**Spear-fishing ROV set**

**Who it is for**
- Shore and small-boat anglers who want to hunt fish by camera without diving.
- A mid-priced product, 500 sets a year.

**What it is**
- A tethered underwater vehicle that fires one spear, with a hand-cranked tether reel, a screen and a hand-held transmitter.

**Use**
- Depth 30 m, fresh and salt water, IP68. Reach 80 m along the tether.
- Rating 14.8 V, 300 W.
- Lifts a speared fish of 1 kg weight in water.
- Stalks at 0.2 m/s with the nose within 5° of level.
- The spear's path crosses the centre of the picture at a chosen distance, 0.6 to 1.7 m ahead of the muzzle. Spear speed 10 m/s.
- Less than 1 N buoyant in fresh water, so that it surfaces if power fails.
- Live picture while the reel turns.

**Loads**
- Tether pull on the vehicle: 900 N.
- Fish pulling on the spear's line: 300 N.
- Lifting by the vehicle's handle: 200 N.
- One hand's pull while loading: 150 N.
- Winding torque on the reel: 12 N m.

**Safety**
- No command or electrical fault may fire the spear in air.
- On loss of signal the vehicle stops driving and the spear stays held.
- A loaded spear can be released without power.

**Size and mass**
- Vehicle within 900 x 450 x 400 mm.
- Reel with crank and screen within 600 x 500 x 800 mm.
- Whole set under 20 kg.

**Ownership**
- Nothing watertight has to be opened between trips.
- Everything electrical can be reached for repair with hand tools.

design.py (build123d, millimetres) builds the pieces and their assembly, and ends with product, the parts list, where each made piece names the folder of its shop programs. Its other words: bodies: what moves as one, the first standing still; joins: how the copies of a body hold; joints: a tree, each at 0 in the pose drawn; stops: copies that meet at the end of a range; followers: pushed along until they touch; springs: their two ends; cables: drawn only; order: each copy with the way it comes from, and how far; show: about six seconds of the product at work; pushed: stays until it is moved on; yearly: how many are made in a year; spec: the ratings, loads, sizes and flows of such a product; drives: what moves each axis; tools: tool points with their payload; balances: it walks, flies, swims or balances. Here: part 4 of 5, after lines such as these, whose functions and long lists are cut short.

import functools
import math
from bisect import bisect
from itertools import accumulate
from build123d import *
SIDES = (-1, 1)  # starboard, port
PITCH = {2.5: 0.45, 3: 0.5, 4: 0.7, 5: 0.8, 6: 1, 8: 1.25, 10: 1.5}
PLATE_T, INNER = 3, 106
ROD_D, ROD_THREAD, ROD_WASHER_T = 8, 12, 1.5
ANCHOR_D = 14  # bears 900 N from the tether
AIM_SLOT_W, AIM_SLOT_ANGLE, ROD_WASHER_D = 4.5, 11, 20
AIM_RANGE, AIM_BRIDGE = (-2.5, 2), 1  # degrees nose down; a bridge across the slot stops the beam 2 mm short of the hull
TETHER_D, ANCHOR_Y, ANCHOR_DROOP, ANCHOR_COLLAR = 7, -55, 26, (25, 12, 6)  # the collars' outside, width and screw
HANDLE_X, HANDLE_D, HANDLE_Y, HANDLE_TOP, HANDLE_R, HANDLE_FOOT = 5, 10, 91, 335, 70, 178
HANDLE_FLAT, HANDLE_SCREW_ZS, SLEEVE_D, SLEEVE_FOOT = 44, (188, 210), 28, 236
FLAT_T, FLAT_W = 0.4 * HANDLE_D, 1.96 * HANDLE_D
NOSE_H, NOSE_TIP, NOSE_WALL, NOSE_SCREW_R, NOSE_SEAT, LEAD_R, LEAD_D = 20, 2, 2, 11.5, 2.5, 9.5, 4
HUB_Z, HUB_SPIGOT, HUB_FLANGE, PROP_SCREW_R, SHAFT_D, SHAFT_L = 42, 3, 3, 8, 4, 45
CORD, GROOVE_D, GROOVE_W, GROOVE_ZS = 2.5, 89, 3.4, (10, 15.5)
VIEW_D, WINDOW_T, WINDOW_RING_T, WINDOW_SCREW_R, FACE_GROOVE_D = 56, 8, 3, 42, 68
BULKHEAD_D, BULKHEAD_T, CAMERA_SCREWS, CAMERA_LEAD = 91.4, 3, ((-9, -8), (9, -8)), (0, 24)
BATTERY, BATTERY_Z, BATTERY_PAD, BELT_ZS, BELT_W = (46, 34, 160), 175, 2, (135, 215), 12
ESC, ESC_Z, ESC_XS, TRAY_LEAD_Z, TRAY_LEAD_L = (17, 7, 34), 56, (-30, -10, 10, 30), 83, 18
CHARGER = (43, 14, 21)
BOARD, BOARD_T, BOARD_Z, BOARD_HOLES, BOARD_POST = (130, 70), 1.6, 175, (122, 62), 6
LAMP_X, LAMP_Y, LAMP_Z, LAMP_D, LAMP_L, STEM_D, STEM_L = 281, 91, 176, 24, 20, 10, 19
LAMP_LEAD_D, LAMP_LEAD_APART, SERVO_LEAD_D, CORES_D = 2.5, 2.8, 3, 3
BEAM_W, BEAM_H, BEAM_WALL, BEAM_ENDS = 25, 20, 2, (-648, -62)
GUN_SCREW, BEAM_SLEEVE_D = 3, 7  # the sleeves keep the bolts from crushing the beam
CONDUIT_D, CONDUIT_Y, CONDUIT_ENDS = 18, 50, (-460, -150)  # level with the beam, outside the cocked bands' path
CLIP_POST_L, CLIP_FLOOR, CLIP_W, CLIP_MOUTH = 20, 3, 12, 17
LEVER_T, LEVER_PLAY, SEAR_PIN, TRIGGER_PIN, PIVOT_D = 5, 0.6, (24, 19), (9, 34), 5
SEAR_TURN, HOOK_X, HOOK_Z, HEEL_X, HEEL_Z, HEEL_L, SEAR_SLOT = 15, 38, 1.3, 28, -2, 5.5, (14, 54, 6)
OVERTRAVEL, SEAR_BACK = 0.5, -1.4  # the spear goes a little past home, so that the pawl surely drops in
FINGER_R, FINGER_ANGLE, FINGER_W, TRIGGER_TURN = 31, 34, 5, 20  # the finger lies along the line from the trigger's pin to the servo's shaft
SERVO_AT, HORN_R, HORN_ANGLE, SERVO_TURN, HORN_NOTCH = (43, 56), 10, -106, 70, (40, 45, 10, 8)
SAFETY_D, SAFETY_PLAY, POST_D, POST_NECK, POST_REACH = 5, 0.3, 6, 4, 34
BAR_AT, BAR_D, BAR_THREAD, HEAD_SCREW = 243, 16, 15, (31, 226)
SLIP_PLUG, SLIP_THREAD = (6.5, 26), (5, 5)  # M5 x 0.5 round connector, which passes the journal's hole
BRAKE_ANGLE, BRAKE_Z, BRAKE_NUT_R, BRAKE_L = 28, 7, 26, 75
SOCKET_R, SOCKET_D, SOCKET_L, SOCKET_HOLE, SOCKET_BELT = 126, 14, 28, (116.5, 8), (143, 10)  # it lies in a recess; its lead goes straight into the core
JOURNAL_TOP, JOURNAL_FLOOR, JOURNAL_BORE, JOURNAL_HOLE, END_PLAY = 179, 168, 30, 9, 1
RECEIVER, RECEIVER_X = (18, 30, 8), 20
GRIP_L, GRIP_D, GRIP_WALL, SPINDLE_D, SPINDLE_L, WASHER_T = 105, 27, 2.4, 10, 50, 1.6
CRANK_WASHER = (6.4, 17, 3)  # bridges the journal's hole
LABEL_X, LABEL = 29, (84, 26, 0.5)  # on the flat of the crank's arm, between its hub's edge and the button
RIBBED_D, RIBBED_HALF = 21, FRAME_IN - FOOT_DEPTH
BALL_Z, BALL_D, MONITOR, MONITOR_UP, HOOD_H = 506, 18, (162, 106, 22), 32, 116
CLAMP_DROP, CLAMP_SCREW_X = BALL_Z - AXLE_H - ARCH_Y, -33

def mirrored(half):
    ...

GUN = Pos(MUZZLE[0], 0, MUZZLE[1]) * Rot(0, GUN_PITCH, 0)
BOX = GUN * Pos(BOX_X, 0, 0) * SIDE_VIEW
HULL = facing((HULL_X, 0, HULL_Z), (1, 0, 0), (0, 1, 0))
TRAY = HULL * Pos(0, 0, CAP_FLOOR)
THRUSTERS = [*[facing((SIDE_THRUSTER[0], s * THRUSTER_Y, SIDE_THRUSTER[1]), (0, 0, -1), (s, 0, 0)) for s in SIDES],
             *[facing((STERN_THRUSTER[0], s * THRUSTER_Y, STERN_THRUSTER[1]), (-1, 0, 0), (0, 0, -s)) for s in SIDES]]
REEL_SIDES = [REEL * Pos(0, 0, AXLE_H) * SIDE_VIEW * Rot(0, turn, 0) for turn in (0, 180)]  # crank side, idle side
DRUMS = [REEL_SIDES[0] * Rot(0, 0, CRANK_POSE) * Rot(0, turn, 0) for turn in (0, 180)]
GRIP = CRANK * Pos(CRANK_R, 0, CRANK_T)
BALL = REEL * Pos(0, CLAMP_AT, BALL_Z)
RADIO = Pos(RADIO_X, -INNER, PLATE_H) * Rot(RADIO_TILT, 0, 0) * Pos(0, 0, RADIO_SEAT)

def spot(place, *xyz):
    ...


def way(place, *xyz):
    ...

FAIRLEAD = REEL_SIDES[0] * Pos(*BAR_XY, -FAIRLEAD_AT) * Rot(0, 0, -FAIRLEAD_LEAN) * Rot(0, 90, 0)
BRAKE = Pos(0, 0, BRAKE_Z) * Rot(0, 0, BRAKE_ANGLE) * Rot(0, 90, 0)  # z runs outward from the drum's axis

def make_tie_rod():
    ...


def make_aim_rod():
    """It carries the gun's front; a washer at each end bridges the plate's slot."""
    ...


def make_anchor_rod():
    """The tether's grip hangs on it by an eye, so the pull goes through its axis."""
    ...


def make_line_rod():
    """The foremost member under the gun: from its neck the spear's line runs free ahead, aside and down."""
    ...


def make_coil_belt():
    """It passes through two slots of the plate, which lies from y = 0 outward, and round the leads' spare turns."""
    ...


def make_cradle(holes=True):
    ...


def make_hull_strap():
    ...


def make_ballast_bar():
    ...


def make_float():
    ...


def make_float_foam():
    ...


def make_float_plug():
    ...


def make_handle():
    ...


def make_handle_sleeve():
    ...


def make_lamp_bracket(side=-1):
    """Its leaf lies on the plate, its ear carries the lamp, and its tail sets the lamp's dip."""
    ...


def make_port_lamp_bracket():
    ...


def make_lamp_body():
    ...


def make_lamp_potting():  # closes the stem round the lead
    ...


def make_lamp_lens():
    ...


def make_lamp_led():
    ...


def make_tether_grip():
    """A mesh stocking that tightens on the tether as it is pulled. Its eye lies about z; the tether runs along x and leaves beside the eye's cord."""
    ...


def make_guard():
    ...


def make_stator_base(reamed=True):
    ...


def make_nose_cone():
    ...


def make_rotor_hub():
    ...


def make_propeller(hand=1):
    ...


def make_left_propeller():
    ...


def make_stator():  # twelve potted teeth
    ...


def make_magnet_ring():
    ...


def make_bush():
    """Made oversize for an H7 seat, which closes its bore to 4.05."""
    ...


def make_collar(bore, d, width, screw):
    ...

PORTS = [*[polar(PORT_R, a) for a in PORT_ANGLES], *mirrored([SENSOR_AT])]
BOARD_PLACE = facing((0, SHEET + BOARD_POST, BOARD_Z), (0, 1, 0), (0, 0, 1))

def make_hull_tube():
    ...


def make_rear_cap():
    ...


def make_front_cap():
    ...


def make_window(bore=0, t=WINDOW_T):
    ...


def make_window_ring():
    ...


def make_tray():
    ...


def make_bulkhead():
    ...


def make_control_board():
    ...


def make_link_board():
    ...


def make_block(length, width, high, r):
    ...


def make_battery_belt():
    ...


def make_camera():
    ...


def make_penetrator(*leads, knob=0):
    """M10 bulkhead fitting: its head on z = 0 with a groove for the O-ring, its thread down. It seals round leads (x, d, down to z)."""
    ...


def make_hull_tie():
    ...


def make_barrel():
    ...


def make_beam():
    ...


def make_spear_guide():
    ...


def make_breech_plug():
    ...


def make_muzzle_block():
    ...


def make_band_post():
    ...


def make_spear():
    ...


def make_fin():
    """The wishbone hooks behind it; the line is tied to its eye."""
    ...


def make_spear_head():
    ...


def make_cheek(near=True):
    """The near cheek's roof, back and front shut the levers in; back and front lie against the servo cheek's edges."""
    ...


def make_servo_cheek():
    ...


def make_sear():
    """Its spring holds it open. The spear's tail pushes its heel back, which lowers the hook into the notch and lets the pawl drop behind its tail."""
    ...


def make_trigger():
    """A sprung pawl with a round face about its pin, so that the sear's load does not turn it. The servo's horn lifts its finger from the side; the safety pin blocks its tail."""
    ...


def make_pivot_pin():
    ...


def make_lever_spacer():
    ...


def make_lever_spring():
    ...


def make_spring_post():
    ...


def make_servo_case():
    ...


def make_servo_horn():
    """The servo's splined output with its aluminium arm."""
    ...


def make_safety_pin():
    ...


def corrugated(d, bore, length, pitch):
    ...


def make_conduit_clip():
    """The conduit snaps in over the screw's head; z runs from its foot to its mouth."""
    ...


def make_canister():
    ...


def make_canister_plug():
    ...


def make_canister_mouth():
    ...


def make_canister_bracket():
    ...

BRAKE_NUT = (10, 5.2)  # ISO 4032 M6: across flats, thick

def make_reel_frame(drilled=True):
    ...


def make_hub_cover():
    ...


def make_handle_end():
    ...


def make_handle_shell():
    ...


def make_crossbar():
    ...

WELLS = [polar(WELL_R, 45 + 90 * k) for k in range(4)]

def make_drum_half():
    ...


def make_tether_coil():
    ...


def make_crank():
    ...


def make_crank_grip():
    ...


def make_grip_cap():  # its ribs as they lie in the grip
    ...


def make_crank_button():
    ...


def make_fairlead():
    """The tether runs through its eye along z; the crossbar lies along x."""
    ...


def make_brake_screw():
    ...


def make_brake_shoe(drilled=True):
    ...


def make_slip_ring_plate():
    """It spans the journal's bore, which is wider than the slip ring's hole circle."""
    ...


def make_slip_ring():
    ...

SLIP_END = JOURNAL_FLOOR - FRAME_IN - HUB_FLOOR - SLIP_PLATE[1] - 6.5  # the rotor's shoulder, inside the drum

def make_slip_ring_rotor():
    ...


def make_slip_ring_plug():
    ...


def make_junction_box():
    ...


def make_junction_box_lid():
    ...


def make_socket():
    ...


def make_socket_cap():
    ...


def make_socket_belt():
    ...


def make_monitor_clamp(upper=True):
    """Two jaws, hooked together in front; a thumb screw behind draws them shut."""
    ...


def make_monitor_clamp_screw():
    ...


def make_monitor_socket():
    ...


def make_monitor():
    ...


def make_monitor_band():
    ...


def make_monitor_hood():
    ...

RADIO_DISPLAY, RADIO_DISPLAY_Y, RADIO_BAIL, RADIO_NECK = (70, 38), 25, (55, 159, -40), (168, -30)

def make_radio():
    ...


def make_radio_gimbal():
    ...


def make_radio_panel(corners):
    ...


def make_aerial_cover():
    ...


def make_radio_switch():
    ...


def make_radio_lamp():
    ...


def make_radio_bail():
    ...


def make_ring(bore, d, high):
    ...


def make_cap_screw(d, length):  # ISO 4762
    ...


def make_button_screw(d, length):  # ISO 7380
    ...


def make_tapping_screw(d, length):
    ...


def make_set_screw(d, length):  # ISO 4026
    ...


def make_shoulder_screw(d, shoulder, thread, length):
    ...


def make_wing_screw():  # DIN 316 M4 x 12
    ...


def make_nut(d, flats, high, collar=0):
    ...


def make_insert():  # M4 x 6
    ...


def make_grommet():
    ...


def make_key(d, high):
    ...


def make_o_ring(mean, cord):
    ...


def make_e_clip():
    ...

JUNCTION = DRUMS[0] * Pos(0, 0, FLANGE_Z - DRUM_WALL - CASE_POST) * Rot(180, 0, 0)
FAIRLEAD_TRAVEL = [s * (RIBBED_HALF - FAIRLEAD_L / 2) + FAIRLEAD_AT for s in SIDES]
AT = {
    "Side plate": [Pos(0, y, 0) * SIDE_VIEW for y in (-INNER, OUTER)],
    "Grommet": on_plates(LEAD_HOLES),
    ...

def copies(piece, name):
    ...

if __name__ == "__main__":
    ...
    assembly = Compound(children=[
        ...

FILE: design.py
        *copies(make_grommet(), "Grommet"),  # Grommet
        *copies(make_coil_belt(), "Coil belt"),  # Coil belt
        *copies(make_aim_rod(), "Aim rod"),  # Aim rod
        *copies(make_line_rod(), "Line rod"),  # Line rod
        *copies(make_tie_rod(), "Tie rod"),  # Tie rod
        *copies(make_anchor_rod(), "Anchor rod"),  # Anchor rod
        *copies(make_wing_screw(), "Wing screw"),  # Wing screw
        *copies(make_button_screw(4, 12), "Frame screw"),  # Frame screw
        *copies(make_ring(4.3, ROD_WASHER_D, ROD_WASHER_T), "Rod washer"),  # Rod washer
        *copies(make_collar(ROD_D, 16, 8, 4), "Gun collar"),  # Gun collar
        *copies(make_set_screw(4, 4), "Gun collar screw"),  # Gun collar screw
        *copies(make_cradle(), "Cradle"),  # Cradle
        *copies(make_hull_strap(), "Hull strap"),  # Hull strap
        *copies(make_cap_screw(4, 10), "Strap screw"),  # Strap screw
        *copies(make_ballast_bar(), "Ballast bar"),  # Ballast bar
        *copies(make_cap_screw(4, 16), "Ballast screw"),  # Ballast screw
        *copies(make_float(), "Float"),  # Float
        *copies(make_float_foam(), "Float foam"),  # Float foam
        *copies(make_float_plug(), "Float plug"),  # Float plug
        *copies(make_ring(5.3, 15, 1), "Float washer"),  # Float washer
        *copies(make_cap_screw(5, 35), "Float bolt"),  # Float bolt
        *copies(make_nut(5, 8, 4.7, 1.5), "Float nut"),  # Float nut
        *copies(make_handle(), "Handle"),  # Handle
        *copies(make_handle_sleeve(), "Handle sleeve"),  # Handle sleeve
        *copies(make_o_ring(SLEEVE_D + 8.6, 9), "Handle ring"),  # Handle ring
        *copies(make_ring(4.3, 8, INNER - HANDLE_Y - FLAT_T / 2), "Handle spacer"),  # Handle spacer
        *copies(make_button_screw(4, 25), "Handle screw"),  # Handle screw
        *copies(make_nut(4, 7, 3.2, 1.8), "Handle nut"),  # Handle nut
        *copies(make_lamp_bracket(), "Lamp bracket"),  # Lamp bracket
        *copies(make_port_lamp_bracket(), "Port lamp bracket"),  # Port lamp bracket
        *copies(make_button_screw(4, 12), "Lamp bracket screw"),  # Lamp bracket screw
        *copies(make_nut(4, 7, 3.2, 1.8), "Lamp bracket nut"),  # Lamp bracket nut
        *copies(make_lamp_body(), "Lamp body"),  # Lamp body
        *copies(make_lamp_led(), "Lamp LED"),  # Lamp LED
        *copies(make_lamp_potting(), "Lamp potting"),  # Lamp potting
        *copies(make_lamp_lens(), "Lamp lens"),  # Lamp lens
        *copies(make_nut(10, 16, 5), "Lamp nut"),  # Lamp nut
        *copies(make_tether_grip(), "Tether grip"),  # Tether grip
        *copies(make_collar(ANCHOR_D, *ANCHOR_COLLAR), "Anchor collar"),  # Anchor collar
        *copies(make_set_screw(6, 6), "Anchor collar screw"),  # Anchor collar screw
        *copies(make_guard(), "Guard"),  # Guard
        *copies(make_insert(), "Guard insert"),  # Guard insert
        *copies(make_button_screw(4, 8), "Thruster screw"),  # Thruster screw
        *copies(make_stator_base(), "Stator base"),  # Stator base
        *copies(make_tapping_screw(2.9, 9.5), "Arm screw"),  # Arm screw
        *copies(make_nose_cone(), "Nose cone"),  # Nose cone
        *copies(make_tapping_screw(2.2, 9.5), "Nose screw"),  # Nose screw
        *copies(make_stator(), "Stator"),  # Stator
        *copies(make_bush(), "Bush"),  # Bush
        *copies(make_magnet_ring(), "Magnet ring"),  # Magnet ring
        *copies(make_rotor_hub(), "Rotor hub"),  # Rotor hub
        *copies(make_ring(0, SHAFT_D, SHAFT_L), "Rotor shaft"),  # Rotor shaft
        *copies(make_collar(SHAFT_D, 10, 6, 3), "Shaft collar"),  # Shaft collar
        *copies(make_set_screw(3, 3), "Shaft collar screw"),  # Shaft collar screw
        *copies(make_propeller(), "Propeller"),  # Propeller
        *copies(make_left_propeller(), "Left propeller"),  # Left propeller
        *copies(make_button_screw(3, 8), "Propeller screw"),  # Propeller screw
        *copies(make_hull_tube(), "Hull tube"),  # Hull tube
        *copies(make_rear_cap(), "Rear cap"),  # Rear cap
        *copies(make_front_cap(), "Front cap"),  # Front cap
        *copies(make_o_ring(GROOVE_D + CORD, CORD), "Cap seal"),  # Cap seal
        *copies(make_button_screw(3, 8), "Cap screw"),  # Cap screw
        *copies(make_o_ring(FACE_GROOVE_D, CORD), "Window seal"),  # Window seal
        *copies(make_window(), "Window"),  # Window
        *copies(make_window_ring(), "Window ring"),  # Window ring
        *copies(make_cap_screw(3, 16), "Window screw"),  # Window screw
        *copies(make_penetrator((0, LEAD_D, -25)), "Penetrator"),  # Penetrator
        *copies(make_penetrator((0, TETHER_D, 2), (0, CORES_D, -25)), "Tether penetrator"),  # Tether penetrator
        *copies(make_penetrator(*[(s * LAMP_LEAD_APART / 2, LAMP_LEAD_D, -25) for s in SIDES]), "Lamp penetrator"),  # Lamp penetrator
        *copies(make_penetrator((0, SERVO_LEAD_D, -25)), "Servo penetrator"),  # Servo penetrator
        *copies(make_penetrator(knob=10), "Main switch"),  # Main switch
        *copies(make_penetrator(knob=6), "Relief valve"),  # Relief valve
        *copies(make_penetrator(), "Depth sensor"),  # Depth sensor
        *copies(make_penetrator(), "Pressure switch"),  # Pressure switch
        *copies(make_o_ring(12.5, 1.5), "Port seal"),  # Port seal
        *copies(make_tray(), "Tray"),  # Tray
        *copies(make_cap_screw(3, 8), "Tray screw"),  # Tray screw
        *copies(make_bulkhead(), "Bulkhead"),  # Bulkhead
        *copies(make_cap_screw(3, 10), "Bulkhead screw"),  # Bulkhead screw
        *copies(make_nut(3, 5.5, 2.4, 1.6), "Bulkhead nut"),  # Bulkhead nut
        *copies(make_camera(), "Camera"),  # Camera
        *copies(make_cap_screw(3, 8), "Camera screw"),  # Camera screw
        *copies(make_block(BATTERY[0], BATTERY_PAD, BATTERY[2], 0.5), "Battery pad"),  # Battery pad
        *copies(make_block(*BATTERY, 0.5), "Battery"),  # Battery
        *copies(make_battery_belt(), "Battery belt"),  # Battery belt
        *copies(make_block(*ESC, 1.5), "Speed controller"),  # Speed controller
        *copies(make_block(*CHARGER, 1), "Charger"),  # Charger
        *copies(make_control_board(), "Control board"),  # Control board
        *copies(make_ring(3.2, 6, BOARD_POST), "Board spacer"),  # Board spacer
        *copies(make_cap_screw(3, 14), "Board screw"),  # Board screw
        *copies(make_nut(3, 5.5, 2.4, 1.6), "Board nut"),  # Board nut
        *copies(make_hull_tie(), "Hull tie"),  # Hull tie
        *copies(make_barrel(), "Barrel"),  # Barrel
        *copies(make_beam(), "Beam"),  # Beam
        *copies(make_spear_guide(), "Spear guide"),  # Spear guide
        *copies(make_breech_plug(), "Breech plug"),  # Breech plug
        *copies(make_cap_screw(GUN_SCREW, 10), "Beam screw"),  # Beam screw
        *copies(make_muzzle_block(), "Muzzle block"),  # Muzzle block

        *copies(make_cap_screw(GUN_SCREW, 12), "Muzzle screw"),  # Muzzle screw
        *copies(make_band_post(), "Band post"),  # Band post
        *copies(make_button_screw(4, 20), "Band post screw"),  # Band post screw
        *copies(make_spear(), "Spear"),  # Spear
        *copies(make_fin(), "Fin"),  # Fin
        *copies(make_spear_head(), "Spear head"),  # Spear head
        *copies(make_cheek(), "Cheek"),  # Cheek
        *copies(make_servo_cheek(), "Servo cheek"),  # Servo cheek
        *copies(make_ring(4.3, BEAM_SLEEVE_D, BEAM_W - BEAM_WALL), "Beam sleeve"),  # Beam sleeve
        *copies(make_button_screw(4, 35), "Beam bolt"),  # Beam bolt
        *copies(make_nut(4, 7, 3.2, 1.8), "Beam nut"),  # Beam nut
        *copies(make_sear(), "Sear"),  # Sear
        *copies(make_trigger(), "Trigger"),  # Trigger
        *copies(make_pivot_pin(), "Pivot pin"),  # Pivot pin
        *copies(make_e_clip(), "Pivot clip"),  # Pivot clip
        *copies(make_lever_spacer(), "Lever spacer"),  # Lever spacer
        *copies(make_ring(3, POST_D, BEAM_W), "Stop post"),  # Stop post
        *copies(make_button_screw(3, 8), "Post screw"),  # Post screw
        *copies(make_spring_post(), "Spring post"),  # Spring post
        *copies(make_lever_spring(), "Lever spring"),  # Lever spring
        *copies(make_servo_case(), "Servo"),  # Servo
        *copies(make_servo_horn(), "Servo horn"),  # Servo horn
        *copies(make_cap_screw(4, 10), "Servo screw"),  # Servo screw
        *copies(make_nut(4, 7, 3.2, 1.8), "Servo nut"),  # Servo nut
        *copies(make_safety_pin(), "Safety pin"),  # Safety pin
        *copies(corrugated(CONDUIT_D, 13, CONDUIT_ENDS[1] - CONDUIT_ENDS[0], 6), "Conduit"),  # Conduit
        *copies(make_nut(4, 7, CLIP_POST_L), "Clip post"),  # Clip post
        *copies(make_conduit_clip(), "Conduit clip"),  # Conduit clip
        *copies(make_button_screw(4, 10), "Clip screw"),  # Clip screw
        *copies(make_canister(), "Canister"),  # Canister
        *copies(make_canister_plug(), "Canister plug"),  # Canister plug
        *copies(make_canister_mouth(), "Canister mouth"),  # Canister mouth
        *copies(make_canister_bracket(), "Canister bracket"),  # Canister bracket
        *copies(make_button_screw(3, 10), "Canister screw"),  # Canister screw
        *copies(make_button_screw(3, 10), "Canister bracket screw"),  # Canister bracket screw
        *copies(make_nut(3, 5.5, 2.4, 1.6), "Canister bracket nut"),  # Canister bracket nut
        *copies(make_reel_frame(), "Reel frame"),  # Reel frame
        *copies(make_hub_cover(), "Hub cover"),  # Hub cover
        *copies(make_tapping_screw(2.9, 9.5), "Cover screw"),  # Cover screw
        *copies(make_handle_end(), "Handle end"),  # Handle end
        *copies(make_handle_shell(), "Handle shell"),  # Handle shell
        *copies(make_tapping_screw(4.2, 16), "Head screw"),  # Head screw
        *copies(make_crossbar(), "Crossbar"),  # Crossbar
        *copies(make_button_screw(5, 16), "Crossbar screw"),  # Crossbar screw
        *copies(corrugated(RIBBED_D, BAR_D + 0.3, 2 * RIBBED_HALF - 0.5, 7), "Crossbar sleeve"),  # Crossbar sleeve
        *copies(make_fairlead(), "Fairlead"),  # Fairlead
        *copies(make_nut(6, *BRAKE_NUT), "Brake nut"),  # Brake nut
        *copies(make_brake_shoe(), "Brake shoe"),  # Brake shoe
        *copies(make_brake_screw(), "Brake screw"),  # Brake screw
        *copies(make_drum_half(), "Drum half"),  # Drum half
        *copies(make_cap_screw(6, 16), "Drum screw"),  # Drum screw
        *copies(make_nut(6, 10, 5.2, 1.8), "Drum nut"),  # Drum nut
        *copies(make_tether_coil(), "Tether coil"),  # Tether coil
        *copies(make_socket(), "Charging socket"),  # Charging socket
        *copies(make_socket_cap(), "Socket cap"),  # Socket cap
        *copies(make_socket_belt(), "Socket belt"),  # Socket belt
        *copies(make_junction_box(), "Junction box"),  # Junction box
        *copies(make_junction_box_lid(), "Junction box lid"),  # Junction box lid
        *copies(make_tapping_screw(2.9, 9.5), "Junction box screw"),  # Junction box screw
        *copies(make_tapping_screw(2.9, 9.5), "Lid screw"),  # Lid screw
        *copies(make_link_board(), "Link board"),  # Link board
        *copies(make_tapping_screw(2.9, 9.5), "Link board screw"),  # Link board screw
        *copies(make_block(*RECEIVER, 2), "Receiver"),  # Receiver
        *copies(make_slip_ring(), "Slip ring"),  # Slip ring
        *copies(make_slip_ring_rotor(), "Slip ring rotor"),  # Slip ring rotor
        *copies(make_slip_ring_plug(), "Slip ring plug"),  # Slip ring plug
        *copies(make_ring(5.8, JOURNAL_HOLE + 0.3, 6), "Slip ring sleeve"),  # Slip ring sleeve
        *copies(make_slip_ring_plate(), "Slip ring plate"),  # Slip ring plate
        *copies(make_tapping_screw(2.9, 9.5), "Slip plate screw"),  # Slip plate screw
        *copies(make_cap_screw(3, 5), "Slip ring screw"),  # Slip ring screw
        *copies(make_crank(), "Crank"),  # Crank
        *copies(make_ring(*CRANK_WASHER), "Crank washer"),  # Crank washer
        *copies(make_tapping_screw(5.5, 25), "Crank screw"),  # Crank screw
        *copies(make_crank_button(), "Crank button"),  # Crank button
        *copies(make_block(*LABEL, 2), "Crank label"),  # Crank label
        *copies(make_ring(8.4, 16, WASHER_T), "Spindle washer"),  # Spindle washer
        *copies(make_crank_grip(), "Crank grip"),  # Crank grip
        *copies(make_grip_cap(), "Grip cap"),  # Grip cap
        *copies(make_shoulder_screw(SPINDLE_D, SPINDLE_L, 8, 13), "Grip spindle"),  # Grip spindle
        *copies(make_nut(8, 13, 6.8), "Spindle nut"),  # Spindle nut
        *copies(make_monitor_clamp(), "Monitor clamp"),  # Monitor clamp
        *copies(make_monitor_clamp(False), "Monitor clamp jaw"),  # Monitor clamp jaw
        *copies(make_monitor_clamp_screw(), "Monitor clamp screw"),  # Monitor clamp screw
        *copies(make_monitor_socket(), "Monitor socket"),  # Monitor socket
        *copies(make_monitor(), "Monitor"),  # Monitor
        *copies(make_monitor_band(), "Monitor band"),  # Monitor band
        *copies(make_monitor_hood(), "Monitor hood"),  # Monitor hood
        *copies(make_key(12, 4), "Monitor key"),  # Monitor key
        *copies(make_radio(), "Transmitter"),  # Transmitter
        *copies(make_radio_gimbal(), "Transmitter gimbal"),  # Transmitter gimbal
        *copies(make_block(*RADIO_DISPLAY, 1.5, 0.1), "Transmitter display"),  # Transmitter display
        *copies(make_key(11, 2.5), "Transmitter key"),  # Transmitter key
        *copies(make_radio_lamp(), "Transmitter lamp"),  # Transmitter lamp
        *copies(make_key(12, 10), "Transmitter knob"),  # Transmitter knob
        *copies(make_radio_panel(mirrored([(10, -26, 4), (18, -14, 8), (19, 24, 3)])), "Transmitter panel"),  # Transmitter panel
        *copies(make_radio_panel(mirrored([(13, -9, 4), (20, 8, 3)])), "Transmitter trim plate"),  # Transmitter trim plate
        *copies(make_aerial_cover(), "Transmitter aerial cover"),  # Transmitter aerial cover
        *copies(make_radio_switch(), "Transmitter switch"),  # Transmitter switch
        *copies(make_radio_bail(), "Transmitter bail"),  # Transmitter bail
    ])


# ======== The product
def made(material, finish, **more):
    return {"material": material, "finish": finish, **more}


def bought(name, material=None, finish=None, grams=None, **more):
    given = {"bought": name, "material": material, "finish": finish, "grams": grams, **more}
    return {key: value for key, value in given.items() if value is not None}


def a4(name):
    return bought(name, "stainless steel 316", "stainless")


def thread(male, d, start, end, pitch=None):
    return {"male": male, "d": d, "pitch": pitch or PITCH[d], "from": list(start), "to": list(end)}


def each(name, *numbers):
    return [f"{name}-{k}" for k in numbers or range(1, len(AT[name]) + 1)]


SHEET_ALU, BAR_ALU, STEEL, ACETAL, NYLON = "aluminium 5052-H32", "aluminium 6061-T6", "stainless steel 316", "acetal (POM)", "PA6-GF30"
HARD_STEEL = "stainless steel 17-4PH"  # spear, fin, sear and trigger: solution treated, cooled in air and aged to 42 HRC
PBT = "PBT-GF30"  # keeps its size in water, so the bushes keep their press fit and their play
BLACK, BLACK_PLASTIC, GREY, BLUE, ORANGE = "black anodised", "black plastic", "#6a6c6f plastic", "#2aa9d6 plastic", "#f8692a plastic"
MOTOR = "flooded brushless outrunner motor set 2214, 320 KV, 14.8 V, 8 A"
SERVO_UNIT = "underwater servo, standard size, oil-filled and pressure-compensated aluminium case, rated to 100 m, metal gears, 6 V, 2 N m"
SLIP_UNIT, SOCKET_UNIT = "capsule slip ring 22 mm, 4 ways, 2 A, with an M5 plug on its rotor", "in-line socket on a moulded lead, IP67, 2 pins, 5 A, with screw cap"
CASE_UNIT = "junction box 100 x 68 x 50, IP67, with gasket, lugs and three cable glands"
MOUNT_UNIT, MONITOR_UNIT = "ball-head pipe clamp mount 32 mm, 1/4-20", "fish-finder monitor 5 inch with sun hood and its own 12 V battery"
RADIO_UNIT = "radio control transmitter, 8 channels, 2.4 GHz, with its own battery"
M10 = [thread(True, 10, (0, 0, 0), (0, 0, -25), 1.5)]
pieces = {
    "Side plate": made(SHEET_ALU, BLACK), "Aim rod": made(STEEL, "stainless"), "Tie rod": made(STEEL, "stainless"), "Anchor rod": made(BAR_ALU, BLACK),
    "Cradle": made(SHEET_ALU, BLACK), "Hull strap": made(STEEL, "#3c3d33 paint"),
    "Ballast bar": made("mild steel S235", "black paint"), "Float": made("HDPE", BLACK_PLASTIC), "Handle": made(SHEET_ALU, "aluminium"),
    "Lamp bracket": made(SHEET_ALU, BLACK), "Port lamp bracket": made(SHEET_ALU, BLACK), "Lamp lens": made("acrylic", "clear"),
    "Lamp body": made(BAR_ALU, "aluminium", threads=[thread(True, STEM_D, (0, 0, -2), (0, 0, -STEM_L), 1)]),
    "Guard": made(NYLON, BLACK_PLASTIC), "Stator base": made(PBT, BLACK_PLASTIC), "Nose cone": made("ABS", BLACK_PLASTIC), "Rotor hub": made(BAR_ALU, BLACK),
    "Propeller": made(NYLON, BLACK_PLASTIC), "Left propeller": made(NYLON, BLACK_PLASTIC),
    "Hull tube": made(BAR_ALU, BLACK), "Rear cap": made(BAR_ALU, BLACK), "Front cap": made(BAR_ALU, BLACK), "Window": made("acrylic", "clear"),
    "Window ring": made(SHEET_ALU, BLACK), "Tray": made(SHEET_ALU, "aluminium"), "Bulkhead": made(ACETAL, BLACK_PLASTIC),
    "Control board": made("FR4", "green"), "Link board": made("FR4", "green"),
    "Barrel": made(STEEL, "polished stainless"), "Beam": made("aluminium 6063-T6", BLACK), "Spear guide": made(ACETAL, BLACK_PLASTIC), "Breech plug": made(BAR_ALU, "aluminium"),
    "Muzzle block": made(ACETAL, BLACK_PLASTIC), "Band post": made(STEEL, "stainless"),
    "Spear": made(HARD_STEEL, "stainless"), "Fin": made(HARD_STEEL, "stainless"), "Cheek": made(SHEET_ALU, BLACK), "Servo cheek": made(SHEET_ALU, BLACK),
    "Sear": made(HARD_STEEL, "stainless"), "Trigger": made(HARD_STEEL, "stainless"), "Pivot pin": made(STEEL, "stainless"),
    "Lever spacer": made(ACETAL, BLACK_PLASTIC), "Lever spring": made("stainless steel 304", "stainless"),
    "Canister": made(BAR_ALU, BLACK), "Canister plug": made(ACETAL, BLACK_PLASTIC), "Canister mouth": made(BAR_ALU, "aluminium"), "Canister bracket": made(SHEET_ALU, BLACK),
    "Reel frame": made("PP", GREY), "Hub cover": made("PP", GREY), "Handle end": made("ABS", GREY), "Handle shell": made("ABS", GREY), "Crossbar": made(BAR_ALU, BLACK),
    "Fairlead": made("PP", ORANGE), "Drum half": made("PP", BLUE), "Crank": made(NYLON, GREY), "Crank button": made("ABS", ORANGE), "Crank grip": made("PP", ORANGE),
    "Brake shoe": made(ACETAL, BLACK_PLASTIC), "Slip ring plate": made(SHEET_ALU, BLACK), "Line rod": made(BAR_ALU, BLACK),
    **{name: a4(standard) for standard, names in {
        "ISO7380 M3x8": ["Propeller screw", "Cap screw", "Post screw"], "ISO7380 M3x10": ["Canister screw", "Canister bracket screw"], "ISO7380 M4x8": ["Thruster screw"], "ISO7380 M4x10": ["Clip screw"],
        "ISO7380 M4x12": ["Frame screw", "Lamp bracket screw"], "ISO7380 M4x20": ["Band post screw"], "ISO7380 M4x25": ["Handle screw"], "ISO7380 M4x35": ["Beam bolt"], "ISO7380 M5x16": ["Crossbar screw"],
        "ISO4762 M3x5": ["Slip ring screw"], "ISO4762 M3x8": ["Tray screw", "Camera screw"], "ISO4762 M3x10": ["Bulkhead screw", "Beam screw"], "ISO4762 M3x14": ["Board screw"], "ISO4762 M3x16": ["Window screw"],
        "ISO4762 M4x10": ["Strap screw", "Servo screw"], "ISO4762 M3x12": ["Muzzle screw"], "ISO4762 M4x16": ["Ballast screw"],
        "ISO4762 M6x16": ["Drum screw"], "ISO4762 M5x35": ["Float bolt"], "ISO4026 M3x3": ["Shaft collar screw"], "ISO4026 M4x4": ["Gun collar screw"], "ISO4026 M6x6": ["Anchor collar screw"],
        "TAPPING 2.2x9.5": ["Nose screw"], "TAPPING 2.9x9.5": ["Arm screw", "Cover screw", "Link board screw", "Slip plate screw", "Junction box screw", "Lid screw"],
        "TAPPING 4.2x16": ["Head screw"], "TAPPING 5.5x25": ["Crank screw"],
        "ISO10511 M3": ["Bulkhead nut", "Board nut", "Canister bracket nut"], "ISO10511 M4": ["Handle nut", "Lamp bracket nut", "Beam nut", "Servo nut"], "ISO7040 M5": ["Float nut"], "ISO7040 M6": ["Drum nut"],
        "ISO4032 M8": ["Spindle nut"], "ISO7089 M8": ["Spindle washer"], "heavy washer DIN 7349 M6, 17 x 3": ["Crank washer"],
        "ISO4032 M6": ["Brake nut"], "ISO4035 M10x1": ["Lamp nut"], "ISO2338 4x45": ["Rotor shaft"],
        "DIN6799 4": ["Pivot clip"], "mudguard washer 4.3 x 20 x 1.5": ["Rod washer"], "large washer ISO7093 M5, 15 x 1": ["Float washer"]}.items() for name in names},
    "Wing screw": bought("wing screw M4 x 12, DIN 316, A4", STEEL, "stainless", 4, threads=[thread(True, 4, (0, 0, 0), (0, 0, -12))]),
    "Gun collar": bought("shaft collar 8 x 16 x 8, DIN 705", STEEL, "stainless", 9, threads=[thread(False, 4, (4, 0, 4), (8, 0, 4))]),
    "Shaft collar": bought("shaft collar 4 x 10 x 6", STEEL, "stainless", 3, threads=[thread(False, 3, (2, 0, 3), (5, 0, 3))]),
    "Anchor collar": bought("shaft collar 14 x 25 x 12, anodised aluminium", "aluminium", BLACK, 11, threads=[thread(False, 6, (7, 0, 6), (12.5, 0, 6))]),
    "Tether grip": bought("aramid mesh cable grip with offset eye, for cables of 6 to 8 mm, holds 2 kN", "aramid", "#2c2c2e plastic", 6),
    "Grip spindle": bought("shoulder screw 10 x 50, M8, ISO 7379, A4", STEEL, "stainless", 44, threads=[thread(True, 8, (0, 0, -SPINDLE_L), (0, 0, -SPINDLE_L - 13))]),
    "Brake screw": bought("knurled knob screw M6 x 75 with dog point, stainless shank", STEEL, GREY, 21, threads=[thread(True, 6, (0, 0, 0), (0, 0, BRAKE_L))]),
    "Stop post": bought("round standoff M3 x 25, 6 across", STEEL, "stainless", 4, threads=[thread(False, 3, (0, 0, 0), (0, 0, BEAM_W))]),
    "Spring post": bought("grooved post for tension springs, 6 x 17, tapped M3", STEEL, "stainless", 3, threads=[thread(False, 3, (0, 0, 0), (0, 0, 8))]),
    "Clip post": bought("hexagon pillar M4 x 20, tapped through, stainless", STEEL, "stainless", 5, threads=[thread(False, 4, (0, 0, 0), (0, 0, CLIP_POST_L))]),
    "Guard insert": bought("INSERT M4x6"),
    "Handle spacer": bought("spacer sleeve 4.3 x 8 x 13", "aluminium", "aluminium", 1.3),
    "Board spacer": bought("spacer sleeve 3.2 x 6 x 6, nylon", "PA6", "white plastic", 0.1),
    "Beam sleeve": bought("spacer sleeve 4.3 x 7 x 23", "aluminium", "aluminium", 1.5),
    "Safety pin": bought("pull-ring pin with sprung ball, 5 across, grip 30, stainless", "stainless steel 304", "stainless", 8),
    "Bush": bought("flanged plain bush 4 x 5.5 x 6, flange 9.5, plastic that does not swell in water", "filled PPS with solid lubricant", "dark grey plastic", 0.15),
    "Cap seal": bought("ORING 89x2.5", "rubber NBR"), "Window seal": bought("ORING 65.5x2.5", "rubber NBR"), "Port seal": bought("ORING 11x1.5", "rubber NBR"),
    "Float foam": bought("two-part polyurethane pouring resin, foams rigid at 100 kg/m3", "polyurethane resin", "#d9c98f plastic", 212),  # crushes at 9 bar, three times the rated depth
    "Float plug": bought("spin-weld plug 20 mm, HDPE", "HDPE", BLACK_PLASTIC, 2),
    "Handle sleeve": bought("ribbed foam rubber grip hose 28 x 9.6", "foam", "black rubber", 50, flexible=True),
    "Grommet": bought("snap-in cable bushing for a 12 mm hole, nylon, panel to 3.2", "PA6", BLACK_PLASTIC, 0.4),
    "Battery pad": bought("self-adhesive foam rubber pad 160 x 46 x 2", "foam", "black rubber", 2),
    "Handle ring": bought("rubber ring 28 x 9", "rubber EPDM", "black rubber", 9),
    "Conduit": bought("corrugated conduit 18 mm, nylon", "PA6", BLACK_PLASTIC, 20),
    "Crossbar sleeve": bought("corrugated conduit 21 mm, nylon", "PA6", BLACK_PLASTIC, 22),
    "Conduit clip": bought("snap-in conduit clip 18 mm, one screw, nylon", "PA6", BLACK_PLASTIC, 2),
    "Hull tie": bought("cable tie 8 x 370, nylon", "PA6", BLACK_PLASTIC, 4, flexible=True),
    "Battery belt": bought("hook-and-loop strap 12 x 250", "fabric", "black fabric", 3, flexible=True),
    "Coil belt": bought("hook-and-loop strap 10 x 100", "fabric", "black fabric", 1, flexible=True),
    "Socket belt": bought("hook-and-loop strap 10 x 80", "fabric", "black fabric", 1, flexible=True),
    "Stator": bought(MOTOR, "copper on silicon steel, potted in epoxy", "dark green plastic", 30),
    "Magnet ring": bought(MOTOR, "coated steel and neodymium", "nickel", 26),
    "Speed controller": bought("brushless speed controller 20 A, reversible, 14.8 V", "FR4", "#1f4fa8 plastic", 12),
    "Charger": bought("lithium charger module for 4 cells with thermistor input, 20 to 35 V in, 1 A, potted", "FR4", "#1f4fa8 plastic", 14),
    "Battery": bought("lithium polymer battery pack 4S, 14.8 V, 6 Ah, 40 A, with protection board and thermistor", "lithium polymer", "#2b5fb0 plastic", 540),
    "Camera": bought("analogue colour camera 26 mm with serial text overlay, 5 V, 0.6 W", "aluminium", BLACK, 20, threads=[thread(False, 3, (*xy, 0), (*xy, 7)) for xy in CAMERA_SCREWS]),
    "Lamp LED": bought("LED module 16 mm with driver, 14.8 V, 3 W, white", "aluminium", "white", 2),
    **{name: bought(f"cable penetrator M10 x 25 with compression seal for {cables}", "aluminium", BLACK, 8, threads=M10) for name, cables in (
        ("Penetrator", "4 mm cable"), ("Tether penetrator", "7 mm cable"), ("Lamp penetrator", "two cables of 2.5 mm"), ("Servo penetrator", "3 mm cable"))},
    "Lamp potting": bought("two-part epoxy potting resin", "epoxy resin", BLACK_PLASTIC, 0.3),
    "Main switch": bought("sealed rotary switch M10 x 25, 30 V, 5 A", "aluminium", "#1f6fb5 paint", 14, threads=M10),
    "Relief valve": bought("pressure relief valve with vacuum test port M10 x 25, opens at 0.7 bar", "aluminium", BLACK, 14, threads=M10),
    "Depth sensor": bought("pressure sensor in a bulkhead body M10 x 25, 0 to 5 bar absolute, proof 10 bar, total error 0.25 %, 5 V, 0.5 to 4.5 V out", "aluminium", BLACK, 12, threads=M10),
    "Pressure switch": bought("absolute pressure switch in a bulkhead body M10 x 25, one contact, closes at 1.2 bar within 0.05, opens again above 1.1 bar, proof 10 bar", "aluminium", BLACK, 12, threads=M10),
    "Servo": bought(SERVO_UNIT, "aluminium", BLACK, 92),
    "Servo horn": bought(SERVO_UNIT, "aluminium", "#1f6fb5 paint", 3),
    "Spear head": bought("barbed fishing spear tip, M4 stud", "stainless steel 420", "stainless", 10, threads=[thread(True, 4, (0, 0, 0), (0, 0, -8))]),
    # Neutral in water: 1,400 g of copper, 250 g of aramid, and 2,200 g of insulation and foamed jacket at 0.63 g/cm3
    "Tether coil": bought("neutral tether cable 7 mm, one pair of 0.5 and two of 0.14 mm2, aramid, foamed jacket, 100 m, wound", "polyurethane", "#2c2c2e rubber", 3850),
    "Charging socket": bought(SOCKET_UNIT, "PA6", "dark grey plastic", 8, threads=[thread(True, 10, (0, 0, SOCKET_L), (0, 0, SOCKET_L + 6), 1)]),
    "Socket cap": bought(SOCKET_UNIT, "PA6", "dark grey plastic", 2, threads=[thread(False, 10, (0, 0, 0), (0, 0, 6.5), 1)]),
    "Junction box": bought(CASE_UNIT, "ABS", "light grey plastic", 85), "Junction box lid": bought(CASE_UNIT, "ABS", "light grey plastic", 30),
    "Grip cap": bought("tube end plug or cap, plug for tube dia. 30 x 1-2.5", "polyethylene", ORANGE, 3.9),
    "Crank label": bought("self-adhesive printed label 84 x 26 x 0.5: Lift the vehicle out by its handle, never by the tether", "polycarbonate", "white plastic", 1.3),
    "Slip ring sleeve": bought("rubber hose 5.8 x 9.3, 6 long", "rubber EPDM", "black rubber", 0.3),
    "Receiver": bought("radio control receiver, 8 channels, 2.4 GHz, serial output, 5 V", "ABS", BLACK_PLASTIC, 6),
    "Slip ring": bought(SLIP_UNIT, "ABS", BLACK_PLASTIC, 20),
    "Slip ring rotor": bought(SLIP_UNIT, "ABS", BLACK_PLASTIC, 3, threads=[thread(True, SLIP_THREAD[0], (0, 0, SLIP_END), (0, 0, SLIP_END - SLIP_THREAD[1]), 0.5)]),
    "Slip ring plug": bought("keyed cable socket M5, 4 pins, 1 A, IP67, on a moulded lead", "PA6", BLACK_PLASTIC, 2, threads=[thread(False, SLIP_THREAD[0], (0, 0, 0), (0, 0, -SLIP_THREAD[1] - 1), 0.5)]),
    "Monitor clamp": bought(MOUNT_UNIT, "PA6", "#0b5f50 plastic", 32),
    "Monitor clamp jaw": bought(MOUNT_UNIT, "PA6", "#0b5f50 plastic", 15, threads=[thread(False, 5, (CLAMP_SCREW_X, 0, -9 - CLAMP_DROP), (CLAMP_SCREW_X, 0, -1 - CLAMP_DROP))]),
    "Monitor clamp screw": bought(MOUNT_UNIT, STEEL, "#0b5f50 plastic", 8, threads=[thread(True, 5, (0, 0, -10), (0, 0, -26))]),
    "Monitor socket": bought(MOUNT_UNIT, "PA6", "#0b5f50 plastic", 15, threads=[thread(True, 6.35, (0, 0, MONITOR_UP - 6), (0, 0, MONITOR_UP), 1.27)]),
    "Monitor": bought(MONITOR_UNIT, "ABS", BLACK_PLASTIC, 330, threads=[thread(False, 6.35, (0, 0, MONITOR_UP - 6), (0, 0, MONITOR_UP + 2), 1.27)]),
    "Monitor band": bought(MONITOR_UNIT, "ABS", "chrome", 6), "Monitor hood": bought(MONITOR_UNIT, "ABS", BLACK_PLASTIC, 80), "Monitor key": bought(MONITOR_UNIT, "ABS", ORANGE, 0.5),
    **{"Transmitter" + part: bought(RADIO_UNIT, "ABS", finish, grams) for part, finish, grams in (
        ("", "#d9dde2 plastic", 470), (" gimbal", BLACK_PLASTIC, 25), (" display", "#7d8577 plastic", 12), (" key", "#6ec6ee plastic", 0.3), (" lamp", "#6ec6ee plastic", 0.3), (" knob", "dark grey plastic", 1),
        (" panel", "#8d9299 plastic", 2), (" trim plate", "#5d636d plastic", 1), (" aerial cover", "#5d636d plastic", 1), (" switch", "chrome", 2), (" bail", "chrome", 15))},
}
for name, piece in pieces.items():
    if "bought" not in piece:
        piece["folder"] = name.lower().replace(" ", "_")

ROTORS = ["starboard heave", "port heave", "starboard surge", "port surge"]
PROPELLERS = ["Propeller-1", "Left propeller-1", "Propeller-2", "Left propeller-2"]
MONITOR_PARTS = [copy for name in ("Monitor", "Monitor band", "Monitor hood", "Monitor key") for copy in each(name)]
RADIO_PARTS = [copy for name in AT if name.startswith("Transmitter") for copy in each(name)]
bodies = {
    "frame": each("Side plate"),
    **{rotor: [PROPELLERS[k - 1], *each("Propeller screw", 2 * k - 1, 2 * k), *[f"{name}-{k}" for name in ("Magnet ring", "Rotor hub", "Rotor shaft", "Shaft collar", "Shaft collar screw")]]
       for k, rotor in enumerate(ROTORS, 1)},
    "gun": [*each("Gun collar", 1, 2), *each("Gun collar screw", 1, 2), *each("Wing screw", 1, 2),
            *[copy for name in ("Beam", "Barrel", "Spear guide", "Breech plug", "Beam screw", "Muzzle block", "Muzzle screw", "Band post", "Band post screw", "Aim rod", "Rod washer", "Cheek", "Servo cheek",
                                "Beam sleeve", "Beam bolt", "Beam nut", "Pivot pin", "Pivot clip", "Lever spacer", "Stop post", "Spring post", "Post screw", "Lever spring", "Servo", "Servo screw", "Servo nut",
                                "Conduit", "Clip post", "Conduit clip", "Clip screw") for copy in each(name)]],
    "horn": ["Servo horn-1"], "trigger": ["Trigger-1"], "sear": ["Sear-1"],
    "spear": ["Spear-1", "Fin-1", "Spear head-1"], "safety pin": ["Safety pin-1"],
    "drum": [copy for name in ("Drum half", "Drum screw", "Drum nut", "Tether coil", "Charging socket", "Socket cap", "Socket belt", "Junction box", "Junction box lid", "Junction box screw", "Lid screw",
                                 "Link board", "Link board screw", "Receiver", "Slip ring rotor", "Slip ring plug", "Slip ring sleeve", "Crank", "Crank washer", "Crank screw", "Crank button", "Crank label", "Grip spindle",
                                 "Spindle washer", "Spindle nut") for copy in each(name)],
    "stern eye": ["Tether grip-1"], "drum eye": ["Tether grip-2"],
    "grip": ["Crank grip-1", "Grip cap-1"], "brake": ["Brake screw-1"], "fairlead": ["Fairlead-1"], "monitor": ["Monitor socket-1", *MONITOR_PARTS], "transmitter": RADIO_PARTS,
}


def joint(name, kind, moves, place, on="frame", axis=(0, 0, 1), **more):
    return {"name": name, "type": kind, "on": on, "moves": moves, "at": spot(place, 0, 0, 0), "axis": way(place, *axis), **more}


joints = [
    *[joint(rotor, "hinge", rotor, place * Pos(0, 0, HUB_Z)) for rotor, place in zip(ROTORS, THRUSTERS)],
    # The spear's line crosses the camera's axis 0.5 to 1.9 m ahead of the muzzle.
    joint("aim", "hinge", "gun", AT["Tie rod"][0], range=list(AIM_RANGE), after={"transmitter": 150}, holds_by=["Wing screw-1", "Side plate-1"]),
    joint("safety", "slide", "safety pin", AT["Safety pin"][0], on="gun", axis=(0, 0, -1), range=[0, 45], loose=True),
    joint("release", "hinge", "horn", BOX * Pos(*SERVO_AT), on="gun", axis=(0, 0, -1), range=[0, SERVO_TURN], after={"safety": 45}),
    joint("trigger", "hinge", "trigger", BOX * Pos(*TRIGGER_PIN), on="gun", range=[0, TRIGGER_TURN]),
    joint("sear", "hinge", "sear", BOX * Pos(*SEAR_PIN), on="gun", range=[SEAR_BACK, SEAR_TURN], after={"safety": 45, "release": SERVO_TURN}),
    joint("spear", "slide", "spear", GUN, on="gun", axis=(1, 0, 0), range=[0, 650], comes_out=True, after={"safety": 45, "release": SERVO_TURN}, holds_by=["Sear-1", "Spear-1"]),
    # Finger-tight, the shoe presses with 220 N, 2.5 MPa, and holds 2 N m: it parks the drum against the crank's weight of 0.2 N m, and slips when the vehicle pulls.
    joint("brake", "screw", "brake", AT["Brake screw"][0], pitch=PITCH[6], range=[0, 9 * 360], comes_out=True),
    joint("drum", "hinge", "drum", DRUMS[0], after={"brake": 360}, holds_by=["Brake shoe-1", "Drum half-1"]),
    joint("grip", "hinge", "grip", GRIP, on="drum"),
    joint("stern eye", "hinge", "stern eye", AT["Anchor rod"][0], slack=True), joint("drum eye", "hinge", "drum eye", DRUMS[0] * Pos(*WELLS[2]), on="drum", slack=True),
    joint("fairlead", "turn-slide", "fairlead", FAIRLEAD, axis=(-1, 0, 0), range={"slide": FAIRLEAD_TRAVEL, "turn": [-60, 15]}, holds_by="load"),  # it leans on the tether
    joint("monitor", "ball", "monitor", BALL, range={"tilt": [-30, 30], "lean": [-30, 30], "turn": [-30, 30]}, holds_by=["Monitor socket-1", "Monitor clamp-1"]),
    joint("transmitter", "slide", "transmitter", RADIO, range=[0, 150], loose=True),
]

# Machine screws without a lock nut get medium thread locker, except in acrylic and in the wing screws and knobs.
# Where stainless steel meets aluminium, insulating jointing paste goes between them.
joins = [
    *[[f"{a}-{k}", f"{b}-{k}", how] for k in range(1, 5) for a, b, how in (("Stator", "Stator base", "glue"), ("Magnet ring", "Rotor hub", "glue"), ("Rotor shaft", "Rotor hub", "press"))],
    *[[f"{a}-{k}", f"{b}-{(k + 1) // 2}", "press"] for k in range(1, 9) for a, b in (("Bush", "Stator base"), ("Guard insert", "Guard"))],
    *[[f"{a}-{k}", f"{b}-{k}", how] for k in (1, 2) for a, b, how in (("Float plug", "Float", "weld"), ("Lamp LED", "Lamp body", "glue"), ("Lamp potting", "Lamp body", "glue"), ("Lamp lens", "Lamp body", "glue"))],
    *[[copy, "Tray-1", "glue"] for copy in [*each("Speed controller"), "Charger-1"]],  # on heat-conducting tape
    ["Battery pad-1", "Tray-1", "glue"], *[[f"Grommet-{k}", f"Side plate-{(k + 1) // 2}", "snap"] for k in range(1, 5)],
    *[[belt, held, "tie"] for belt in each("Battery belt") for held in ("Battery-1", "Tray-1")], ["Hull tie-1", "Hull tube-1", "tie"],
    *[[belt, plate, "tie"] for belt, plate in zip(each("Coil belt"), each("Side plate"))],
    *[[strap, "Hull tube-1", "clamp"] for strap in each("Hull strap")], *[[clip, "Conduit-1", "snap"] for clip in each("Conduit clip")],
    ["Handle shell-1", "Handle shell-2", "glue"], *[[end, shell, "glue"] for end in each("Handle end") for shell in each("Handle shell")],  # solvent cement
    ["Fin-1", "Spear-1", "weld"],  # hardened as one afterwards
    ["Handle sleeve-1", "Handle-1", "press"], ["Handle ring-1", "Handle sleeve-1", "press"], ["Canister mouth-1", "Canister-1", "glue"],
    ["Tether coil-1", "Drum half-1", "linked"], *[["Socket belt-1", held, "tie"] for held in ("Charging socket-1", "Drum half-1")],
    ["Receiver-1", "Link board-1", "glue"],  # on foam tape
    ["Slip ring sleeve-1", "Drum half-2", "press"], ["Slip ring sleeve-1", "Slip ring rotor-1", "press"], ["Crank button-1", "Crank-1", "glue"], ["Crank label-1", "Crank-1", "glue"], ["Grip cap-1", "Crank grip-1", "press"],
    ["Monitor clamp-1", "Handle shell-1", "clamp"],
]


def put(name, *numbers, side=(0, 0, 1), travel=40, **more):
    """One step for each copy; each comes from its own side."""
    return [{"put": [copy], "from": way(AT[name][int(copy.rpartition("-")[2]) - 1], *side), "travel": travel, **more} for copy in each(name, *numbers)]


def lay(name, *numbers, how=None):
    return [{"put": [copy], **({"in_place": how} if how else {})} for copy in each(name, *numbers)]


def group(name, *steps):
    return [{"group": name, "steps": [step for some in steps for step in some]}]


def bring(name, side, travel):
    return [{"put": ["@" + name] if isinstance(name, str) else name, "from": list(side), "travel": travel}]


DOWN = (0, 0, -1)


def thruster_steps(k):
    flow, pair, fours = way(THRUSTERS[k - 1], 0, 0, 1), (2 * k - 1, 2 * k), range(4 * k - 3, 4 * k + 1)
    return [*group(f"rotor {k}", lay("Rotor hub", k), put("Rotor shaft", k, side=DOWN), put("Magnet ring", k, side=DOWN)),
            *group(f"thruster {k}", lay("Stator base", k), put("Stator", k), put("Bush", *pair), bring(f"rotor {k}", flow, 60), put("Shaft collar", k, side=DOWN), put("Shaft collar screw", k),
                   bring([PROPELLERS[k - 1]], flow, 40), put("Propeller screw", *pair), put("Nose cone", k), put("Nose screw", *pair), put("Guard", k, travel=80),
                   put("Arm screw", *fours), put("Guard insert", *pair))]


FORWARD, ASTERN, ABOVE, TO_PORT = (1, 0, 0), (-1, 0, 0), (0, 0, 1), (0, 1, 0)
CRANK_SIDE, IDLE_SIDE = way(REEL_SIDES[0], 0, 0, 1), way(REEL_SIDES[1], 0, 0, 1)
order = [
    *[step for k in range(1, 5) for step in thruster_steps(k)],
    *group("chassis", lay("Rear cap"), lay("Cap seal", 1, 2, how="opened"), put("Port seal"), *[put(name) for name in ("Depth sensor", "Pressure switch", "Penetrator", "Tether penetrator", "Lamp penetrator", "Servo penetrator")],
           put("Main switch"), put("Relief valve"),
           put("Tray"), put("Tray screw"), put("Speed controller", side=(0, -1, 0)), put("Charger", side=(0, 1, 0)), put("Battery pad", side=(0, -1, 0)), put("Battery", side=(0, -1, 0)), lay("Battery belt", how="threaded"),
           put("Board spacer"), put("Control board"), put("Board screw"), put("Board nut"),
           group("eye", lay("Bulkhead"), put("Camera"), put("Camera screw")), bring("eye", FORWARD, 40), put("Bulkhead screw"), put("Bulkhead nut", travel=8)),
    *group("bow cap", lay("Front cap"), lay("Cap seal", 3, 4, how="opened"), put("Window seal", side=DOWN), put("Window", side=DOWN), put("Window ring", side=DOWN), put("Window screw")),
    *group("hull", lay("Hull tube"), bring("bow cap", FORWARD, 50), put("Cap screw", 4, 5, 6), lay("Hull tie", how="tied")),
    *group("spear", lay("Spear"), put("Fin", side=(0, 1, 0)), put("Spear head")),
    *group("servo cheek", lay("Servo cheek"), bring(["Servo-1", "Servo horn-1"], TO_PORT, 40), put("Servo screw"), put("Servo nut")),
    # The pins stand in the cheek, and spacers and levers are stacked on them; the springs go on when the levers are pinned.
    *group("release", lay("Cheek"), put("Pivot pin"), put("Stop post", side=DOWN), put("Spring post"), put("Post screw", 1, 2, 3), put("Lever spacer", 2, 4, side=DOWN), put("Sear", side=DOWN),
           put("Trigger", side=DOWN), put("Lever spacer", 1, 3, side=DOWN), [step for spring in each("Lever spring") for step in bring([spring], TO_PORT, 30)],
           bring("servo cheek", TO_PORT, 50), put("Post screw", 4), put("Pivot clip", side=(-1, 0, 0), travel=8), put("Safety pin", side=DOWN, travel=45)),
    *group("gun", lay("Barrel"), put("Spear guide", 3, 2, 1, travel=600), put("Breech plug", side=DOWN), put("Beam", side=DOWN), put("Beam screw"),
           put("Muzzle block", side=DOWN), put("Muzzle screw"), put("Band post", side=DOWN), put("Band post screw"), bring("spear", way(GUN, 1, 0, 0), 660), put("Beam sleeve"),
           bring("release", way(GUN, 0, 0, 1), 70), put("Beam bolt"), put("Beam nut"), put("Clip post"), put("Conduit clip"), put("Clip screw"), bring(["Conduit-1"], TO_PORT, 30),
           put("Aim rod", side=DOWN, travel=140), put("Tie rod", 1, side=DOWN, travel=140), put("Gun collar", travel=110), put("Gun collar screw")),
    *group("anchor", lay("Anchor rod"), put("Anchor collar", 2, side=DOWN, travel=80), put("Tether grip", 1, side=DOWN, travel=70), put("Anchor collar", 1, travel=70), put("Anchor collar screw")),
    *[step for k in (1, 2) for step in group(f"lamp {k}", lay("Lamp body", k), put("Lamp LED", k), lay("Lamp potting", k, how="poured"), put("Lamp lens", k), put(("Lamp bracket", "Port lamp bracket")[k - 1], side=ASTERN), put("Lamp nut", k))],
    *[step for k in (1, 2) for step in group(f"float {k}", lay("Float", k), lay("Float foam", k, how="poured"), put("Float plug", k))],
    *group("handle", lay("Handle"), lay("Handle sleeve", how="threaded"), [{"put": ["Handle ring-1"], "along": "Handle sleeve-1"}]),
    *group("canister", lay("Canister"), put("Canister plug", side=DOWN), put("Canister mouth"), put("Canister bracket", side=(0, 1, 0)), put("Canister screw")),
    *group("cradles", lay("Cradle", 1), put("Ballast bar", side=DOWN), put("Cradle", 2, side=(0, 1, 0)), put("Ballast screw"), bring("hull", ABOVE, 80), put("Hull strap", side=(0, 1, 0), travel=70), put("Strap screw")),
    *group("port side", lay("Side plate", 2), put("Grommet", 3, 4, travel=15), bring("thruster 2", TO_PORT, 30), bring("thruster 4", TO_PORT, 30), put("Thruster screw", 3, 4, 7, 8),
           bring("lamp 2", (0, -1, 0), 30), put("Lamp bracket screw", 2), put("Lamp bracket nut", 2), bring("canister", (0, -1, 0), 30), put("Canister bracket screw"), put("Canister bracket nut")),
    *group("starboard side", lay("Side plate", 1), put("Grommet", 1, 2, travel=15), bring("thruster 1", (0, -1, 0), 30), bring("thruster 3", (0, -1, 0), 30), put("Thruster screw", 1, 2, 5, 6),
           bring("lamp 1", TO_PORT, 30), put("Lamp bracket screw", 1), put("Lamp bracket nut", 1)),
    {"put": ["@port side"]}, *bring("cradles", (0, -1, 0), 100), *bring("gun", (0, -1, 0), 150), *bring("anchor", (0, -1, 0), 50), *put("Line rod", side=DOWN), *put("Tie rod", 2, side=DOWN),
    *bring("starboard side", (0, -1, 0), 60), *put("Frame screw"), *[step for washer in each("Rod washer") for step in bring([washer], ABOVE, 50)], *put("Wing screw"),
    # With the chassis lying astern, the leads are threaded through their penetrators and plugged in. Then the hull is shut, and their spare length is coiled and strapped.
    *bring("chassis", ASTERN, 320), *put("Cap screw", 1, 2, 3), *lay("Coil belt", how="threaded"),
    *bring("handle", ABOVE, 120), *put("Handle spacer", side=(1, 0, 0), travel=15), *put("Handle screw"), *put("Handle nut", travel=10),
    *bring("float 1", (0, -1, 0), 60), *bring("float 2", TO_PORT, 60), *put("Float washer", 1, 2, 3, 4), *put("Float bolt", travel=50), *put("Float washer", 5, 6, 7, 8, travel=14), *put("Float nut", travel=12),
    *[step for k in (1, 2) for step in group(f"reel side {k}", lay("Reel frame", k), put("Brake shoe", side=DOWN) + put("Brake nut", side=way(BRAKE.inverse(), 0, 0, -1)) + put("Brake screw", travel=90) if k == 1 else
                                             put("Slip ring plate") + put("Slip plate screw") + bring(["Slip ring-1", "Slip ring rotor-1"], IDLE_SIDE, 40) + put("Slip ring screw")
                                             + put("Slip ring sleeve", side=DOWN) + put("Slip ring plug", side=DOWN),
                                             put("Hub cover", k), put("Cover screw", *range(3 * k - 2, 3 * k + 1)))],
    *group("crank", lay("Crank"), put("Crank button"), put("Crank label"), put("Spindle washer"), put("Crank grip"), put("Grip spindle", travel=130), put("Spindle nut"), put("Grip cap")),
    *group("socket", lay("Charging socket"), put("Socket cap")),
    *group("drum end", lay("Drum half", 1), put("Drum nut", travel=170), bring("socket", CRANK_SIDE, 30), lay("Socket belt", how="threaded")),
    *group("junction box", lay("Junction box"), put("Link board"), put("Link board screw"), put("Receiver")),
    *group("reel handle", lay("Handle shell", 1), put("Handle shell", 2), put("Handle end", side=DOWN), bring(["Monitor clamp-1", "Monitor socket-1"], ABOVE, 60), put("Monitor clamp jaw", side=DOWN),
           put("Monitor clamp screw")),
    *group("front bar", lay("Crossbar", 2), put("Crossbar sleeve", side=DOWN, travel=320), put("Fairlead", side=(-1, 0, 0), travel=120)),
    *group("reel", [{"put": ["@reel side 1"]}], bring("drum end", IDLE_SIDE, 60), bring("crank", CRANK_SIDE, 60), put("Crank washer"), put("Crank screw"),
           # The tether's inner end comes in with its grip. It, the socket's lead and the slip ring plug's lead are plugged into the open box, and only then does the lid go on.
           bring("junction box", IDLE_SIDE, 170), put("Junction box screw", travel=170), put("Tether grip", 2, side=DOWN),
           [{"put": ["Junction box lid-1"], "path": [way(JUNCTION, *move) for move in ((0, 0, 40), (45, 0, 0), (0, 0, 130))]}], put("Lid screw", travel=170),
           # The plug is led out through the second half's journal, is screwed to the slip ring out there, and goes back in with the second side.
           put("Drum half", 2), put("Drum screw", travel=180), put("Crossbar", 1, side=DOWN), bring("front bar", IDLE_SIDE, 40), bring("reel handle", IDLE_SIDE, 40), bring("reel side 2", IDLE_SIDE, 60),
           put("Head screw"), put("Crossbar screw"), lay("Tether coil", how="wound"), bring(MONITOR_PARTS, ABOVE, 30)),
    *bring("reel", ABOVE, 700), *bring(RADIO_PARTS, way(RADIO, 0, 0, 1), 150),
]

def laid(corners, r, body="frame"):
    """A cable's points: straight from corner to corner, with bends of radius r. body: one for all corners, or one for each."""
    p, on = [Vector(*c) for c in corners], [body] * len(corners) if isinstance(body, str) else body
    ways = [(b - a).normalized() for a, b in zip(p, p[1:])]
    points = [(on[0], p[0], ways[0])]
    for held, corner, before, after in zip(on[1:], p[1:], ways, ways[1:]):
        reach = r * math.tan(math.radians(before.get_angle(after)) / 2)
        points += [(held, corner - before * reach, before), (held, corner + after * reach, after)]
    return [[held, [round(v, 2) for v in place], [round(v, 3) for v in heading]] for held, place, heading in [*points, (on[-1], p[-1], ways[-1])]]


def hung(places, first=None, last=None, body="frame"):
    """A cable's points where it hangs free."""
    p = [Vector(*c) for c in places]
    ways = [(b - a).normalized() for a, b in zip(p, p[1:])]
    headings = [Vector(*first) if first else ways[0], *[a + b for a, b in zip(ways, ways[1:])], Vector(*last) if last else ways[-1]]
    return [["fairlead" if place == Vector(*EYE) else body, [round(v, 2) for v in place], [round(v, 3) for v in heading.normalized()]] for place, heading in zip(p, headings)]


def cable(d, through, finish="black rubber"):
    return {"d": d, "finish": finish, "through": through}


def port(k, z, aside=0):
    """A point on the axis of a penetrator, z along the hull."""
    return spot(HULL, PORTS[k][0] + aside, PORTS[k][1], z)


def plug(xy, high, place=TRAY * BOARD_PLACE):
    """The corner over a board's plug, and the plug."""
    return [spot(place, *xy, high), spot(place, *xy, BOARD_T)]
